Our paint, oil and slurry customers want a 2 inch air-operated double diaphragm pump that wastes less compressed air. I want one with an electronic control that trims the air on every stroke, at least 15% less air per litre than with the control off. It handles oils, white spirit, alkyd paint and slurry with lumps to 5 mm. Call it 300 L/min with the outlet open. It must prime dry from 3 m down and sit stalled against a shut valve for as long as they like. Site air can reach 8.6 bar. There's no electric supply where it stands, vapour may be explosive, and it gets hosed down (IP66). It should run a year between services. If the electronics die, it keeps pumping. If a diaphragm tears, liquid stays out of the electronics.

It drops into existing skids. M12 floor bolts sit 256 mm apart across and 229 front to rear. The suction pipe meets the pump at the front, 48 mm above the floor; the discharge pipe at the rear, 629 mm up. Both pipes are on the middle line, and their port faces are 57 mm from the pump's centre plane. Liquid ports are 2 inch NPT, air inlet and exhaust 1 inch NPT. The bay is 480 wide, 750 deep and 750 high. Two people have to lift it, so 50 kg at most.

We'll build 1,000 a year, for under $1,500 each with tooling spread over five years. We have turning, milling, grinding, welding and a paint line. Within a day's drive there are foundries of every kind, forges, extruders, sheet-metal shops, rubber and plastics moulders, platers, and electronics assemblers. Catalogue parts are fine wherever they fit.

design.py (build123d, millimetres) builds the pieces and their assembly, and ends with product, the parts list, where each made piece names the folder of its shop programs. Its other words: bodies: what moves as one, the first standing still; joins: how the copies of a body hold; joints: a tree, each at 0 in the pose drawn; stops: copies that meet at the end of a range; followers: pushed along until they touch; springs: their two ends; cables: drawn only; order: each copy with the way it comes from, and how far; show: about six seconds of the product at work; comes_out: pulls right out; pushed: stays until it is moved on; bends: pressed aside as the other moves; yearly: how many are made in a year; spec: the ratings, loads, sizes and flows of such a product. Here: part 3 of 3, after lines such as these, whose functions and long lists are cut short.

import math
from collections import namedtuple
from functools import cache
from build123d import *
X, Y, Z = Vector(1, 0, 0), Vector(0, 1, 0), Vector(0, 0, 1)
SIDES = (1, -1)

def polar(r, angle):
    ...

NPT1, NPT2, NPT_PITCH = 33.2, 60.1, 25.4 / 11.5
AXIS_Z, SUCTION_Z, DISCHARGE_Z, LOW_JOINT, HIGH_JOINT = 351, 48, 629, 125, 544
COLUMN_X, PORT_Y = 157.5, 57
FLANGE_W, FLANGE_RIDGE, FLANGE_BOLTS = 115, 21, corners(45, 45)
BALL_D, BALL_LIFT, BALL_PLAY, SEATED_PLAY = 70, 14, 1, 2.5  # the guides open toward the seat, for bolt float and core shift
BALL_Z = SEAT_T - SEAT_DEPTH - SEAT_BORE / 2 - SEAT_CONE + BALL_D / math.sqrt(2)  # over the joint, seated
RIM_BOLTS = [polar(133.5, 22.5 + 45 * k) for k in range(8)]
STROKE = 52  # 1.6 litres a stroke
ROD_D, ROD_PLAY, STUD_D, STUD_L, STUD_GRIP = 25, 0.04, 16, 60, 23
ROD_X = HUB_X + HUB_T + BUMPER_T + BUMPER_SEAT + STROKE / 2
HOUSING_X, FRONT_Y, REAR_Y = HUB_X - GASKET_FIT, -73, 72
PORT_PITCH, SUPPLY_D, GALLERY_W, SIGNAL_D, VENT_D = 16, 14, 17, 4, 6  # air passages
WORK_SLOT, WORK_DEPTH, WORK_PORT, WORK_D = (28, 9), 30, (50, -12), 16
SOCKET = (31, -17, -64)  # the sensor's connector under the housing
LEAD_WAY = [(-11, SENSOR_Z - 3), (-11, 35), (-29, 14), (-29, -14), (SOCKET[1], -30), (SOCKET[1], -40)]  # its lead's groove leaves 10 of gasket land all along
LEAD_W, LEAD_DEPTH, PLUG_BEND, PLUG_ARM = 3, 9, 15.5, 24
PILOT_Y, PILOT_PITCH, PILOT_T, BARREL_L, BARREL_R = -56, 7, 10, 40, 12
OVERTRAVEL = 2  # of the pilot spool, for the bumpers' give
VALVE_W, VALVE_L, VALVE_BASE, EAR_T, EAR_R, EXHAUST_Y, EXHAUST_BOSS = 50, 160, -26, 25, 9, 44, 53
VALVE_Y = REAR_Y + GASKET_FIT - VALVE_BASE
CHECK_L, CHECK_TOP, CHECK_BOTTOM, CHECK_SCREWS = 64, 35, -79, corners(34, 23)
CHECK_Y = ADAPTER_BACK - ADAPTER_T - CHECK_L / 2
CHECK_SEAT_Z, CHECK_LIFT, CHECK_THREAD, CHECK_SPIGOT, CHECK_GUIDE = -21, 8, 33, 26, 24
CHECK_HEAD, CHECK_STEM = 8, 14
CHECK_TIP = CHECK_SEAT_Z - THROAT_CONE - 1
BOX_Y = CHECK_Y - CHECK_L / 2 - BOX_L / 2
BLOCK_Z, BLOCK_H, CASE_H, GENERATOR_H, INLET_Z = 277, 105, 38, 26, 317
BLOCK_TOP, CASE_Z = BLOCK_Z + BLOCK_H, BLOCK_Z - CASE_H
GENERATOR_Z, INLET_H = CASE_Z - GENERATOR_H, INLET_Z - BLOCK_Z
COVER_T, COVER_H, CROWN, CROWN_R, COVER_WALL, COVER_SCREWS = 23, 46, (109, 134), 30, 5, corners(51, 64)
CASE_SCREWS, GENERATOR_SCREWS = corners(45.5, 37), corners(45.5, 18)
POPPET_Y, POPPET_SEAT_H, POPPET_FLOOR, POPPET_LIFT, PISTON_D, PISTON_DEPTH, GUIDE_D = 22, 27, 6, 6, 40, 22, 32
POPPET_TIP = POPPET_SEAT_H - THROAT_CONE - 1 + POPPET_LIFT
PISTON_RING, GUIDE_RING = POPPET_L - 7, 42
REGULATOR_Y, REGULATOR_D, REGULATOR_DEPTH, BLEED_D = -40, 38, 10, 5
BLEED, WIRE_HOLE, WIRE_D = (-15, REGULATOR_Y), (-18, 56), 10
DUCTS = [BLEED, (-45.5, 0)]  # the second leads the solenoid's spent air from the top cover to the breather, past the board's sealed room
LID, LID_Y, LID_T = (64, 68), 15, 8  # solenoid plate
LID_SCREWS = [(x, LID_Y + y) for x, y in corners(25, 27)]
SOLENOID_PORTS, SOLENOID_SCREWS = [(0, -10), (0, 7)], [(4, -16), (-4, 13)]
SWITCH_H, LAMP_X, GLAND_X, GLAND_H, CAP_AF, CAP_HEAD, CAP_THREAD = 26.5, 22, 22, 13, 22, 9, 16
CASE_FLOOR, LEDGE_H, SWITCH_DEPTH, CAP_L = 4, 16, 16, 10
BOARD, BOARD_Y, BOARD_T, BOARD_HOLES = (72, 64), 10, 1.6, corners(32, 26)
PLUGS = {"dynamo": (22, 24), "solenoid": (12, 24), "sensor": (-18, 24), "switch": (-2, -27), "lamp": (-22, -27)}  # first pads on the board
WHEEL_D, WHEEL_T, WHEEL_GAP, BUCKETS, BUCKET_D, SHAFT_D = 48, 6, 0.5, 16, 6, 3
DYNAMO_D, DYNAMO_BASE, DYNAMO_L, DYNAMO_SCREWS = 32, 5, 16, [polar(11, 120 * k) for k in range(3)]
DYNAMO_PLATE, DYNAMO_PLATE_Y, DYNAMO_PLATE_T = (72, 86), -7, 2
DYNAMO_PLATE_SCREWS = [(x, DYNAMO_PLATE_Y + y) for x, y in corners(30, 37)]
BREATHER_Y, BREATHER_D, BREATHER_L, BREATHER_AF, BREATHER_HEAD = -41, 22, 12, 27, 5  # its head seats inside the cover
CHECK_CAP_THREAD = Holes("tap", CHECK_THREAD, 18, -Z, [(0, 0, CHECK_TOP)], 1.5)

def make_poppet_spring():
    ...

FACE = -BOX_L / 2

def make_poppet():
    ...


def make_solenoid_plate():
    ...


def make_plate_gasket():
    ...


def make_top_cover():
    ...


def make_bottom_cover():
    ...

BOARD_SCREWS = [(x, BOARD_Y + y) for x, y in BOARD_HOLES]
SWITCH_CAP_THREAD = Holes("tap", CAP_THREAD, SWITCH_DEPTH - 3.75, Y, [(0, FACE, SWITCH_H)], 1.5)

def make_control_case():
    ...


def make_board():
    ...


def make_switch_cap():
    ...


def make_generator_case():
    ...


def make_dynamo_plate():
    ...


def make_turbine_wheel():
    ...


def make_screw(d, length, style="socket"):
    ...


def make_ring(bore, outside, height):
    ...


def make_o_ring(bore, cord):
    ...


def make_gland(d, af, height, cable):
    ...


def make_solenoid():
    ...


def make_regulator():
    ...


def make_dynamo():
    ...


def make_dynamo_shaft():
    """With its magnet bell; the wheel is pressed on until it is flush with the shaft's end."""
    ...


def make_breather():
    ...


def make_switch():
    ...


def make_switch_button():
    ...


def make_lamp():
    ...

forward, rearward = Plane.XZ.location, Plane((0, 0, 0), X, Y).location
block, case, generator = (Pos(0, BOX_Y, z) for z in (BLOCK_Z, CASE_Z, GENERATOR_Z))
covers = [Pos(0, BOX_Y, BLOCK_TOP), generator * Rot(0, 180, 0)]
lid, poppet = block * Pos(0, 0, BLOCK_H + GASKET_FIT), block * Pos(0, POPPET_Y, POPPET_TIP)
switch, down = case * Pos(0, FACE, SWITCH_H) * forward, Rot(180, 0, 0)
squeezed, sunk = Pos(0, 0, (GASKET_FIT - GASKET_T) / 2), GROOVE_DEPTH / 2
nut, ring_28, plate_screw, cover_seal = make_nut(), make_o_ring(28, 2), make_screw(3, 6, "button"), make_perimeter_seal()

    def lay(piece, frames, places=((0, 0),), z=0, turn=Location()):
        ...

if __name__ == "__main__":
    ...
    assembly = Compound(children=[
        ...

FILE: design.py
        block * Pos(0, POPPET_Y, POPPET_FLOOR) * make_poppet_spring(),  # Poppet spring-1
        poppet * make_poppet(),  # Poppet-1
        poppet * Pos(0, 0, GUIDE_RING) * ring_28,  # Guide O-ring-1
        poppet * Pos(0, 0, PISTON_RING) * make_o_ring(36, 2),  # Piston O-ring-1
        block * Pos(0, 0, BLOCK_H) * squeezed * make_plate_gasket(),  # Plate gasket-1
        lid * make_solenoid_plate(),  # Solenoid plate-1
        *lay(make_screw(6, 20), [lid], LID_SCREWS, LID_T),  # Solenoid plate screw

        lid * Pos(0, 0, LID_T) * make_solenoid(),  # Solenoid valve-1
        *lay(make_screw(2.5, 18), [lid], SOLENOID_SCREWS, LID_T + 14),  # Solenoid screw
        block * Pos(0, REGULATOR_Y, BLOCK_H - REGULATOR_DEPTH) * make_regulator(),  # Regulator-1
        covers[0] * make_top_cover(),  # Top cover-1
        covers[1] * make_bottom_cover(),  # Bottom cover-1
        covers[1] * Pos(0, BREATHER_Y, COVER_H - BREATHER_L) * make_breather(),  # Breather-1
        *[Pos(0, BOX_Y, z) * cover_seal for z in (BLOCK_TOP + sunk, BLOCK_Z - sunk, CASE_Z + sunk, GENERATOR_Z - sunk)],  # Perimeter seal
        *lay(make_ring(6.4, 12, 1.6), covers, COVER_SCREWS, COVER_T),  # Cover washer
        *lay(make_screw(6, 35), covers, COVER_SCREWS, COVER_T + 1.6),  # Cover screw
        case * make_control_case(),  # Control case-1
        *[case * Pos(*at, z) * make_o_ring(6, 2) for z in (CASE_H - sunk, sunk) for at in DUCTS],  # Bleed O-ring
        *lay(make_ring(2.6, WIRE_D + 1.6, 10), [block * Pos(0, 0, BLOCK_H - 10), generator], [WIRE_HOLE]),  # Wire seal
        *lay(make_screw(6, 25), [case], CASE_SCREWS, 25, down),  # Module screw
        case * Pos(0, BOARD_Y, LEDGE_H) * Rot(0, 180, 0) * make_board(),  # Board-1
        *lay(make_screw(3, 8, "button"), [case], BOARD_SCREWS, LEDGE_H - BOARD_T, down),  # Board screw
        switch * Pos(0, 0, -SWITCH_DEPTH) * make_switch(),  # Switch-1
        switch * Pos(0, 0, -SWITCH_DEPTH) * make_switch_button(),  # Switch button-1
        switch * make_switch_cap(),  # Switch cap-1
        switch * Pos(0, 0, -0.6) * make_o_ring(16, 1.5),  # Switch cap O-ring-1
        switch * Pos(LAMP_X, 0) * make_lamp(),  # Lamp-1
        case * Pos(GLAND_X, -FACE, GLAND_H) * rearward * make_gland(16, 19, 25, 9),  # Cable gland-1
        generator * make_generator_case(),  # Generator case-1
        *lay(make_screw(6, 25), [generator], GENERATOR_SCREWS, 12, down),  # Module screw
        generator * Pos(0, 0, -DYNAMO_PLATE_T) * make_dynamo_plate(),  # Dynamo plate-1
        *lay(make_screw(4, 10), [generator], DYNAMO_PLATE_SCREWS, -DYNAMO_PLATE_T, down),  # Dynamo plate screw
        generator * Pos(0, 0, -DYNAMO_PLATE_T) * make_dynamo(),  # Dynamo-1
        generator * Pos(0, 0, -DYNAMO_PLATE_T) * make_dynamo_shaft(),  # Dynamo shaft-1
        *lay(plate_screw, [generator], DYNAMO_SCREWS),  # Dynamo screw
        generator * Pos(0, 0, WHEEL_GAP) * make_turbine_wheel(),  # Turbine wheel-1
    ])


def made(name, material, finish, *threads):
    return {name: {"folder": name.lower().replace(" ", "_"), "material": material, "finish": finish, **({"threads": list(threads)} if threads else {})}}


def unit(name, bought, material, finish, grams, *threads):
    return {name: {"bought": bought, "material": material, "finish": finish, "grams": grams, "threads": list(threads)}}

def thread(male, d, pitch, start, end, at=(0, 0)):
    return {"male": male, "d": d, "pitch": pitch, "from": [*at, start], "to": [*at, end]}


def tapped(row):
    return {"male": False, "d": row.d, "pitch": row.pitch, "from": row.points[0], "to": Vector(row.points[0]) + row.way * row.depth}


def copies(name, last, first=1):
    return [f"{name}-{k}" for k in range(first, last + 1)]


def put(names, way, travel, **more):
    return {"put": [names] if isinstance(names, str) else names, "from": list(way), "travel": travel, **more}


def put_round(names, way, travel, sideways):
    """Fasteners that come in from the side, each from its own, and then along their axis."""
    return [{"put": [name], "path": [way * travel, side * 150]} for name, side in zip(names, sideways)]


def group(name, first, *steps):
    return {"group": name, "steps": [{"put": [first] if isinstance(first, str) else first}, *steps]}


def slide(name, at, axis, start, end, **more):
    return {"name": name, "type": "slide", "on": "frame", "moves": name, "at": at, "axis": list(axis), "range": [start, end], **more}


CAST, DIE_CAST, BAR, NBR, PAINTED, ANODISED = "aluminium A356", "aluminium A380", "aluminium 6061-T6", "rubber NBR", "light grey paint", "anodised aluminium"

STANDARD = {"Manifold bolt": "ISO4017 M10x55", "Manifold nut": "ISO4032 M10", "Chamber bolt": "ISO4017 M10x50", "Chamber nut": "ISO4032 M10", "Stud": f"ROD M{STUD_D}x{STUD_L}",
            "Hub screw": "ISO10642 M10x30", "Plate screw": "ISO7380 M3x6", "Adapter screw": "ISO4762 M8x45", "Cap bolt": "ISO4017 M6x20", "Valve screw": "ISO4762 M8x45",
            "Check screw": "ISO4762 M8x65", "Unit bolt": "ISO4017 M8x140", "Solenoid plate screw": "ISO4762 M6x20", "Solenoid screw": "ISO4762 M2.5x18",
            "Cover washer": "ISO7089 M6", "Cover screw": "ISO4762 M6x35", "Module screw": "ISO4762 M6x25", "Board screw": "ISO7380 M3x8", "Dynamo plate screw": "ISO4762 M4x10",
            "Dynamo screw": "ISO7380 M3x6", "Earth screw": "ISO4017 M6x10"}
STAINLESS = {"material": "stainless steel A2", "finish": "stainless steel"}
O_RINGS = {"Plunger": "3.8x1.5", "Pilot sleeve": "13x1.5", "Pilot spool": "6.5x1.5", "Valve": "28x2", "Check cap": "34x2", "Link": "20x2", "Adapter": "34x2", "Feed": "10x2", "Guide": "28x2",
           "Piston": "36x2", "Bleed": "6x2", "Switch cap": "16x1.5", "Sensor": "9.5x1.5"}
SENSOR = "linear position sensor, potentiometer 10k, sealed through rod, 60 mm travel"
DYNAMO = "brushless flat motor 32 mm as alternator, three-phase, 6 W, 400 rpm/V, sealed ball bearings, knurled shaft 3"
SWITCH = "latching push switch M10 x 1, 24 V 0.5 A"
BALLS = ["right suction ball", "left suction ball", "right discharge ball", "left discharge ball"]
BALL_STOPS = ["Outer chamber-1", "Outer chamber-2", "Discharge manifold-1", "Discharge manifold-1"]
SWITCH_AT, CAP_OFF = [0, BOX_Y + FACE, CASE_Z + SWITCH_H], 360 * CAP_L / 1.5
RIGHT, LEFT = copies("Plunger", 2)
PRESSURE, AIR_PORT = 8.6, [(WORK_PORT[0], AXIS_Z + s * WORK_PORT[1]) for s in SIDES]


def side_steps(k, way):
    """One side of the housing, from the seals to the inner chamber."""
    return [put(f"U-cup-{k}", way, 20), put(f"Plunger O-ring-{k}", way, 45), put(f"Plunger bush-{k}", way, 45), put(f"Chamber gasket-{k}", way, 60),
            put(f"Sensor O-ring-{k}", way, 45), put(f"Inner chamber-{k}", way, 60), put(copies("Hub screw", 4 * k, 4 * k - 3), way, 40)]


def wet_steps(k, way):
    """One diaphragm and its outer chamber."""
    return [put(f"Rod bumper-{k}", way, 30), group(f"diaphragm set {k}", f"Outer plate-{k}", put(f"Stud-{k}", -way, 30), put(f"Diaphragm-{k}", -way, 50), put(f"Inner plate-{k}", -way, 45)),
            put(f"@diaphragm set {k}", way, 40), put(f"Outer chamber-{k}", way, 60), put(copies("Chamber bolt", 8 * k, 8 * k - 7), way, 55),
            *put_round(copies("Chamber nut", 8 * k, 8 * k - 7), -way, 20, [Vector(0, way.X * y, z).normalized() if abs(z) < 100 else Y * way.X * math.copysign(1, y) for y, z in RIM_BOLTS])]


def manifold_steps(name, k, way):
    """Balls, seats, one manifold and its bolts."""
    valves = [put(copies(piece, 2 * k, 2 * k - 1), way, 80) for piece in ("Check ball", "Ball seat")]
    sideways = [Y * math.copysign(1, y * way.Z) for _, y in 2 * FLANGE_BOLTS]
    return [*valves[::-int(way.Z)], put(f"{name}-1", way, 80),
            *(step for piece, travel in (("Manifold bolt", 56), ("Lock washer", -20), ("Manifold nut", -17.5)) for step in put_round(copies(piece, 8 * k, 8 * k - 7), way, travel, sideways))]


def cable(d, colour, *points):
    """Through points (place, direction) of the frame."""
    return {"d": d, "finish": f"{colour} plastic", "through": [["frame", list(Vector(at)), list(way)] for at, way in points]}


def in_box(x, y, z):
    return Vector(x, BOX_Y + y, z)


def on_board(name, dx=0, dy=0, z=0):
    """A place beside a plug's first pad; the board hangs face down."""
    return in_box(-PLUGS[name][0] - dx, BOARD_Y + PLUGS[name][1] + dy, CASE_Z + LEDGE_H - z)


def wire_way(k):
    """A lead's place in the wire seals."""
    return Vector(WIRE_HOLE) + polar(0.7, 120 * k)


def phase(k, colour):
    """One of the dynamo's three leads."""
    x, y, _ = wire_way(k)
    return cable(1.2, colour, (in_box(2 * k - 2, DYNAMO_D / 2, GENERATOR_Z - 4.5), Y), (in_box(x + 2 * k, y - 14, GENERATOR_Z - 11), Y), (in_box(x, y, GENERATOR_Z - 1), Z), (in_box(x, y, CASE_Z - 4), Z),
                 (on_board("dynamo", -2 * k, 5, 4), -Y))


def leads(k, colour):
    """One of the two leads of solenoid, switch and lamp."""
    s, (x, y, _) = SIDES[k], wire_way(k)
    return [cable(1.2, colour, (in_box(2 * s, 39, BLOCK_TOP + 22), Y), (in_box(x, y, BLOCK_TOP + 6), -Z), (in_box(x, y, BLOCK_Z - 10), -Z), (on_board("solenoid", -2 * k, 5, 4), -Y)),
            cable(1.2, colour, (in_box(2 * s, FACE + SWITCH_DEPTH + 20, CASE_Z + SWITCH_H), Y), (on_board("switch", 4.2 * k), -Z)),
            cable(1.2, colour, (in_box(LAMP_X + 2 * s, FACE + 22, CASE_Z + SWITCH_H), Y), (on_board("lamp", 4.2 * k), -Z))]


def sensor_cables():
    """Three cores each: the sensor's thin lead to its socket, and the control unit's cable from the plug to the board."""
    groove, socket = [Vector(HOUSING_X - LEAD_DEPTH + 3, y, AXIS_Z + z) for y, z in LEAD_WAY], Vector(SOCKET) + AXIS_Z * Z
    entry = in_box(GLAND_X, -FACE, CASE_Z + GLAND_H)
    return [cable(2.5, "grey", *((a + t * (b - a), (b - a).normalized()) for a, b in zip(groove, groove[1:5]) for t in (0.1, 0.9)), (groove[4] - 3 * Z, -Z), (socket + 15 * Z, -Z)),
            cable(5, "black", (socket - (0, PLUG_ARM, PLUG_BEND), -Y), (entry + 60 * Y, -Y), (entry - 10 * Y, -Y), (on_board("sensor", -2, 5, 4), -Y))]


def pumping(way, seconds):
    """One stroke: the balls open crosswise, the poppet cuts the air off, and expansion ends the stroke and shifts both spools."""
    out, back = (BALL_LIFT, 0) if way > 0 else (0, BALL_LIFT)
    return [{"move": dict(zip(BALLS, (back, out, out, back))), "seconds": 0.2}, {"move": {"rod": way * (STROKE / 2 - PILOT_PITCH)}, "seconds": seconds, "steady": True},
            {"move": {"rod": way * STROKE / 2, "poppet": -POPPET_LIFT, "check valve": 0}, "seconds": 1.5, "steady": True},
            {"move": {"main spool": PORT_PITCH * (way > 0), "poppet": 0, "check valve": CHECK_LIFT}, "seconds": 0.25}]


product = {
    "name": "Air-operated double diaphragm pump with electronic air control",
    "yearly": 1000,
    "pieces": {
        **made("Suction manifold", CAST, PAINTED), **made("Discharge manifold", CAST, PAINTED), **made("Outer chamber", CAST, PAINTED),
        **made("Ball seat", NBR, "black rubber"), **made("Diaphragm", "TPE", "black rubber"), **made("Rod bumper", NBR, "black rubber"),
        **made("Outer plate", CAST, "aluminium"), **made("Inner plate", BAR, "aluminium"), **made("Rod", "stainless steel 420", "stainless steel"),
        **made("Inner chamber", DIE_CAST, PAINTED), **made("Chamber gasket", "rubber CR", "black rubber"), **made("Centre housing", CAST, PAINTED),
        **made("Name plate", "stainless steel 304", "stainless steel"), **made("Rating plate", "stainless steel 304", "stainless steel"), **made("Warning plate", "stainless steel 304", "stainless steel"),
        **made("Plunger", "stainless steel 303", "stainless steel"), **made("Plunger bush", "acetal (POM)", "white plastic"),
        **made("Pilot body", BAR, ANODISED), **made("Pilot sleeve", BAR, ANODISED), **made("Pilot spool", "stainless steel 316", "stainless steel"),
        **made("Pilot gasket", NBR, "black rubber"), **made("Inlet gasket", NBR, "black rubber"), **made("Valve gasket", NBR, "black rubber"), **made("Plate gasket", NBR, "black rubber"),
        **made("Adapter plate", BAR, ANODISED), **made("Valve body", CAST, PAINTED), **made("Valve sleeve", "brass C360", "brass"), **made("Valve spool", "stainless steel 303", "stainless steel"),
        **made("Valve cap", DIE_CAST, PAINTED), **made("Spool bumper", "TPU", "yellow plastic"),
        **made("Check body", BAR, ANODISED, tapped(CHECK_CAP_THREAD)), **made("Check cap", BAR, ANODISED, thread(True, CHECK_THREAD, 1.5, -3, -15)),
        **made("Check poppet", "acetal (POM)", "white plastic"), **made("Check spring", "stainless steel 304", "stainless steel"),
        **made("Poppet block", BAR, ANODISED), **made("Poppet", "acetal (POM)", "white plastic"), **made("Poppet spring", "stainless steel 304", "stainless steel"), **made("Solenoid plate", BAR, ANODISED),
        **made("Top cover", CAST, PAINTED), **made("Bottom cover", CAST, PAINTED), **made("Perimeter seal", NBR, "black rubber"), **made("Control case", BAR, ANODISED, tapped(SWITCH_CAP_THREAD)),
        **made("Board", "FR4", "green"), **made("Switch cap", "brass C360", "nickel", thread(True, CAP_THREAD, 1.5, -2.5, -CAP_L)), **made("Generator case", BAR, ANODISED),
        **made("Dynamo plate", "aluminium 5052-H32", "aluminium"), **made("Turbine wheel", BAR, "aluminium"),
        **{name: {"bought": size, **({} if name.split()[0] in ("Manifold", "Chamber") else STAINLESS)} for name, size in STANDARD.items()},
        **{f"{name} O-ring": {"bought": f"ORING {size}", "material": NBR} for name, size in O_RINGS.items()},
        **unit("Check ball", f"ground PTFE valve ball {BALL_D}", "PTFE", "white plastic", 390),
        **unit("Lock washer", "spring lock washer M10, DIN 127 B, 10.2 x 18.1 x 2.2", "zinc steel", "zinc steel", 2.6),
        **unit("Rod bush", "sintered bronze bush 25 x 32 x 25", "sintered bronze", "bronze", 52),
        **unit("U-cup", "rod seal 25 x 33 x 5, nitrile u-cup", NBR, "black rubber", 2),
        **unit("Earth washer", "toothed lock washer M6, 6.4 x 11 x 0.7", "stainless steel", "stainless steel", 0.3),
        **unit("Feed check", "press-in check valve cartridge 8 x 12, spring-loaded, nitrile seat, 10 bar", "stainless steel", "stainless steel", 3),
        **unit("Circlip", "shaft circlip DIN 471 16 x 1, groove 15.2 x 1.1", "spring steel", "blackened steel", 0.8),
        **unit("Muffler", "pneumatic exhaust muffler 1 NPT, metal", "zinc steel", "zinc steel", 700, thread(True, NPT1, NPT_PITCH, 2, -13)),
        **unit("Sensor body", SENSOR, "PBT", "black plastic", 60), **unit("Sensor rod", SENSOR, "stainless steel", "stainless steel", 38),
        **unit("Sensor socket", "M8 sensor socket, 3 pins, screw-in M10 x 0.75, with 0.2 m of lead, 60 V 3 A, IP67", "brass", "nickel", 6, thread(True, 10, 0.75, 0, -12), thread(False, 8, 1, 3, -4)),
        **unit("Sensor plug", "M8 sensor plug, 3 pins, angled, 60 V 3 A, IP67", "PA6", "black plastic", 6, thread(True, 8, 1, 3, -3.5)),
        **unit("Wire seal", "slit rubber wire seal for a 10 hole, 10 long, for two or three leads of 1.2", NBR, "black rubber", 1),
        "Cable gland": {"bought": "GLAND M16", "material": "brass", "finish": "nickel"},
        **unit("Solenoid valve", "miniature solenoid valve 3/2, normally closed, outlet vented when unpowered, manifold mount with its gasket, pilot-operated, 100 l/min, 12 V DC 0.4 W, 10 bar", "PBT", "black plastic", 30),
        **unit("Regulator", "air pressure regulator cartridge M12 x 1.5 with its seals, preset 0.3 bar", "aluminium", ANODISED, 90, thread(True, 12, 1.5, 0, -9)),
        **unit("Dynamo", DYNAMO, "aluminium", "aluminium", 18, *(thread(False, 3, 0.5, 0, -DYNAMO_BASE, at) for at in DYNAMO_SCREWS)), **unit("Dynamo shaft", DYNAMO, "stainless steel", "stainless steel", 16),
        **unit("Breather", "flameproof breather M22 x 1.5 with hexagon head, spark arrestor and dust valve, IP66", "stainless steel", "stainless steel", 45, thread(True, BREATHER_D, 1.5, BREATHER_L, 0)),
        **unit("Switch", SWITCH, "brass", "nickel", 7, thread(True, 10, 1, 0, -16)), **unit("Switch button", SWITCH, "PA6", "black plastic", 0.4),
        **unit("Lamp", "panel indicator lamp M12 x 1, green LED 2 V 2 mA, IP67", "brass", "nickel", 12, thread(True, 12, 1, 0, -22))},
    "bodies": {
        "frame": [],
        # The sensor's rod is only pushed by the inner plates, and the diaphragms' centres travel with this body too
        "rod": ["Rod-1", "Sensor rod-1", *(copy for name in ("Stud", "Inner plate", "Outer plate", "Rod bumper") for copy in copies(name, 2))],
        "pilot": ["Pilot spool-1", RIGHT, LEFT, *copies("Pilot spool O-ring", 3)],  # the plungers are loose pins that push the spool
        "main spool": ["Valve spool-1"], "check valve": ["Check poppet-1"], "poppet": ["Poppet-1", "Guide O-ring-1", "Piston O-ring-1"],
        "turbine": ["Turbine wheel-1", "Dynamo shaft-1"], "switch": ["Switch button-1"], "switch cap": ["Switch cap-1"],
        **{name: [ball] for name, ball in zip(BALLS, copies("Check ball", 4))}},
    # The valve's O-rings are only squeezed between sleeve and body
    "joins": [["Feed check-1", "Adapter plate-1", "press"], ["Turbine wheel-1", "Dynamo shaft-1", "press"], ["Wire seal-1", "Poppet block-1", "press"], ["Wire seal-2", "Generator case-1", "press"],
              *([bush, "Centre housing-1", "press"] for bush in copies("Rod bush", 2)),
              *([bumper, "Rod-1", "press"] for bumper in copies("Rod bumper", 2)), *([f"Spool bumper-{k}", f"Valve cap-{k}", "press"] for k in (1, 2)),
              ["Circlip-1", "Pilot sleeve-1", "snap"], *([ring, seat, "press"] for ring in copies("Valve O-ring", 6) for seat in ("Valve sleeve-1", "Valve body-1"))],
    "joints": [
        slide("rod", [0, 0, AXIS_Z], X, -STROKE / 2, STROKE / 2),
        # Air on the pressed chamber's plunger and the O-rings' friction keep the pilot shifted; the main spool is moved and held by pilot air
        slide("pilot", [0, PILOT_Y, AXIS_Z], X, -OVERTRAVEL, PILOT_PITCH + OVERTRAVEL),
        slide("main spool", [0, VALVE_Y, AXIS_Z], Z, 0, PORT_PITCH, holds_by="load"),
        slide("check valve", [0, CHECK_Y, AXIS_Z], Z, 0, CHECK_LIFT),
        slide("poppet", [0, BOX_Y + POPPET_Y, INLET_Z], Z, -POPPET_LIFT, 0),
        # The balls roll freely between their guides
        *(slide(name, [s * COLUMN_X, 0, z + BALL_Z], Z, 0, BALL_LIFT, holds_by="load") for name, (z, s) in zip(BALLS, [(z, s) for z in (LOW_JOINT, HIGH_JOINT) for s in SIDES])),
        {"name": "switch cap", "type": "screw", "on": "frame", "moves": "switch cap", "at": SWITCH_AT, "axis": [0, -1, 0], "pitch": 1.5, "range": [0, CAP_OFF], "comes_out": True},
        slide("switch", SWITCH_AT, Y, 0, 2, after={"switch cap": CAP_OFF}),
        {"name": "turbine", "type": "hinge", "on": "frame", "moves": "turbine", "at": [0, BOX_Y, GENERATOR_Z], "axis": [0, 0, 1]}],
    "stops": [{"joint": joint, "at": at, "between": pair} for joint, at, *pair in [
        ("rod", -STROKE / 2, "Rod bumper-1", "Inner chamber-1"), ("rod", STROKE / 2, "Rod bumper-2", "Inner chamber-2"),
        ("pilot", -OVERTRAVEL, LEFT, "Centre housing-1"), ("pilot", PILOT_PITCH + OVERTRAVEL, RIGHT, "Centre housing-1"),
        ("main spool", 0, "Valve spool-1", "Spool bumper-1"), ("main spool", PORT_PITCH, "Valve spool-1", "Spool bumper-2"),
        ("check valve", 0, "Check poppet-1", "Check body-1"), ("check valve", CHECK_LIFT, "Check poppet-1", "Check cap-1"),
        ("poppet", 0, "Poppet-1", "Solenoid plate-1"), ("poppet", -POPPET_LIFT, "Poppet-1", "Poppet block-1"),
        *((name, 0, f"Check ball-{k}", f"Ball seat-{k}") for k, name in enumerate(BALLS, 1)),
        *((name, BALL_LIFT, f"Check ball-{k}", stop) for k, (name, stop) in enumerate(zip(BALLS, BALL_STOPS), 1))]],
    "followers": [{"joint": "pilot", "between": [f"Plunger-{k}", f"Inner plate-{k}"], "pushed": True} for k in (2, 1)],
    "bends": [[f"Diaphragm-{k}", f"{piece}-{k}"] for k in (1, 2) for piece in ("Inner plate", "Outer plate")],
    "springs": [
        {"copy": "Check spring-1", "from": ["check valve", [0, CHECK_Y, AXIS_Z + CHECK_TIP + CHECK_HEAD]], "to": ["frame", [0, CHECK_Y, AXIS_Z + CHECK_TOP - CHECK_SPIGOT]]},
        {"copy": "Poppet spring-1", "from": ["frame", [0, BOX_Y + POPPET_Y, BLOCK_Z + POPPET_FLOOR]], "to": ["poppet", [0, BOX_Y + POPPET_Y, BLOCK_Z + POPPET_TIP]]}],
    # The socket is screwed in while its lead is still free to turn; the lead is soldered to the sensor's tags just before the sensor is pushed home.
    # The unit's cable and leads are plugged into the board before the generator module closes the case.
    "cables": [*sensor_cables(), *(phase(k, colour) for k, colour in enumerate(("red", "black", "yellow"))), *leads(0, "red"), *leads(1, "black")],
    # Screws, studs, caps, glands and diaphragm sets are turned in, not pushed; studs and screws without a lock washer get thread locker
    "order": [
        {"put": ["Centre housing-1"]}, put("Rod bush-1", X, 40), put("Rod bush-2", -X, 40), put("Sensor socket-1", -Z, 25), put(["Sensor body-1", "Sensor rod-1"], X, 140),
        {"put": [RIGHT], "path": [[-42, 0, 0], [0, -30, 0]]}, {"put": [LEFT], "path": [[48, 0, 0], [0, -30, 0]]},
        put("Name plate-1", Z, 10), put(copies("Plate screw", 4), Z, 10), *side_steps(1, X), *side_steps(2, -X),
        group("pilot spool", "Pilot spool-1", put(copies("Pilot spool O-ring", 3), X, 50)),
        group("pilot sleeve", "Pilot sleeve-1", put(copies("Pilot sleeve O-ring", 6), X, 50)),
        group("pilot valve", "Pilot body-1", put("@pilot sleeve", -X, 50), put("Circlip-1", X, 10), put("@pilot spool", X, 60)),
        group("adapter", "Adapter plate-1", put("Feed check-1", Y, 20)),
        put("Pilot gasket-1", -Y, 20), put("@pilot valve", -Y, 40), put("Inlet gasket-1", -Y, 20), put("@adapter", -Y, 20), put(copies("Adapter screw", 4), -Y, 60),
        group("sleeve", "Valve sleeve-1", put(copies("Valve O-ring", 6), Z, 120)),
        *(group(f"cap {k}", f"Valve cap-{k}", put(copies("Valve O-ring", 6 + 2 * k, 5 + 2 * k), way, 20), put(f"Spool bumper-{k}", way, 20)) for k, way in ((1, Z), (2, -Z))),
        group("main valve", "Valve body-1", put("@sleeve", Z, 150), put("Valve spool-1", Z, 145), put("@cap 1", -Z, 30), put("@cap 2", Z, 30),
              put(copies("Cap bolt", 4), -Z, 25), put(copies("Cap bolt", 8, 5), Z, 25)),
        put("Valve gasket-1", Y, 20), put("@main valve", Y, 30), put(copies("Valve screw", 4), Y, 50),
        put("Rod-1", X, 150), *wet_steps(1, X), *wet_steps(2, -X), *manifold_steps("Suction manifold", 1, -Z), *manifold_steps("Discharge manifold", 2, Z),
        group("check valve", "Check body-1", put("Check poppet-1", Z, 65), put("Check spring-1", Z, 60), put("Check cap O-ring-1", Z, 10), put("Check cap-1", Z, 35), put(["Adapter O-ring-1", "Feed O-ring-1"], Y, 10)),
        put("@check valve", -Y, 20), put(copies("Check screw", 4), -Y, 80), put(["Link O-ring-1", "Feed O-ring-2"], -Y, 10),
        group("poppet", "Poppet-1", put("Guide O-ring-1", -Z, 50), put("Piston O-ring-1", Z, 15)),
        group("control module", "Control case-1", put(["Switch-1", "Switch button-1"], -Y, 35), put("Switch cap O-ring-1", -Y, 10), put("Switch cap-1", -Y, 12), put("Lamp-1", -Y, 25), put("Cable gland-1", Y, 10),
              put("Board-1", -Z, 25), put(copies("Board screw", 4), -Z, 30), put(["Perimeter seal-2", *copies("Bleed O-ring", 2)], Z, 10)),
        group("dynamo", ["Dynamo-1", "Dynamo shaft-1"], put("Dynamo plate-1", Z, 12), put(copies("Dynamo screw", 3), Z, 10), put("Turbine wheel-1", Z, 10)),
        group("generator module", "Generator case-1", put("@dynamo", -Z, 15), put(copies("Dynamo plate screw", 4), -Z, 15)),
        group("bottom cover", "Bottom cover-1", put("Breather-1", Z, 50), put("Perimeter seal-4", Z, 10)),
        group("top cover", "Top cover-1", put("Perimeter seal-1", -Z, 10)),
        group("control unit", "Poppet block-1", put("Rating plate-1", X, 10), put(copies("Plate screw", 8, 5), X, 10), put("Warning plate-1", -Y, 10), put(copies("Plate screw", 10, 9), -Y, 10),
              put("Poppet spring-1", Z, 105), put("@poppet", Z, 85), put("Plate gasket-1", Z, 10), put("Solenoid plate-1", Z, 10), put(copies("Solenoid plate screw", 4), Z, 25),
              put("Solenoid valve-1", Z, 10), put(copies("Solenoid screw", 2), Z, 25), put("Regulator-1", Z, 25),
              put("@control module", -Z, 20), put(copies("Module screw", 4), -Z, 55), put(["Perimeter seal-3", *copies("Bleed O-ring", 4, 3)], -Z, 10), put("@generator module", -Z, 20),
              put(copies("Module screw", 8, 5), -Z, 40), put("Wire seal-1", Z, 15), put("Wire seal-2", -Z, 15),
              put("@top cover", Z, 45), put(copies("Cover washer", 4), Z, 30), put(copies("Cover screw", 4), Z, 40),
              put("@bottom cover", -Z, 25), put(copies("Cover washer", 8, 5), -Z, 30), put(copies("Cover screw", 8, 5), -Z, 40)),
        put("@control unit", -Y, 50), put(copies("Unit bolt", 4), -Y, 160), put("Sensor plug-1", -Z, 15), put("Muffler-1", Y, 25),
        put("Earth washer-1", X, 20), put("Earth screw-1", X, 20)],
    "show": [{"move": {"switch cap": CAP_OFF}, "seconds": 0.4}, {"move": {"switch": 2}, "seconds": 0.2}, {"move": {"switch cap": 0, "check valve": CHECK_LIFT, "turbine": -720}, "seconds": 0.4},
             {"light": True, "seconds": 0.2}, *pumping(1, 0.5), *pumping(-1, 1), *pumping(1, 0.7)[:2]],
    "spec": {
        "size": [430, 668, 667], "grams": 41000, "volts": 12, "watts": 0.5, "ip": 66,
        "mates": [["Suction manifold-1", "NPT 2"], ["Discharge manifold-1", "NPT 2"], ["Poppet block-1", "NPT 1"], ["Valve body-1", "NPT 1"]],
        "loads": [{"in": f"{name}-1", "bar": PRESSURE} for name in ("Outer chamber", "Inner chamber", "Discharge manifold", "Valve body", "Check body", "Poppet block")],
        "flows": [
            {"of": "water", "bar": PRESSURE, "in": [0, 10 - PORT_Y, SUCTION_Z], "out": [0, PORT_Y - 10, DISCHARGE_Z], "open": dict.fromkeys(BALLS, BALL_LIFT), "shut": dict.fromkeys(BALLS, 0), "bore": 6},
            {"of": "air", "bar": PRESSURE, "in": [0, BOX_Y + FACE + 10, INLET_Z], "out": [ROD_X - 20, *AIR_PORT[0]], "open": {"check valve": CHECK_LIFT}, "shut": {"poppet": -POPPET_LIFT}, "bore": 13},
            {"of": "air", "bar": PRESSURE, "in": [20 - ROD_X, *AIR_PORT[1]], "out": [0, VALVE_Y + EXHAUST_Y - 5, AXIS_Z], "open": {"main spool": 0}, "shut": {"main spool": PORT_PITCH}, "bore": 13}]},
}
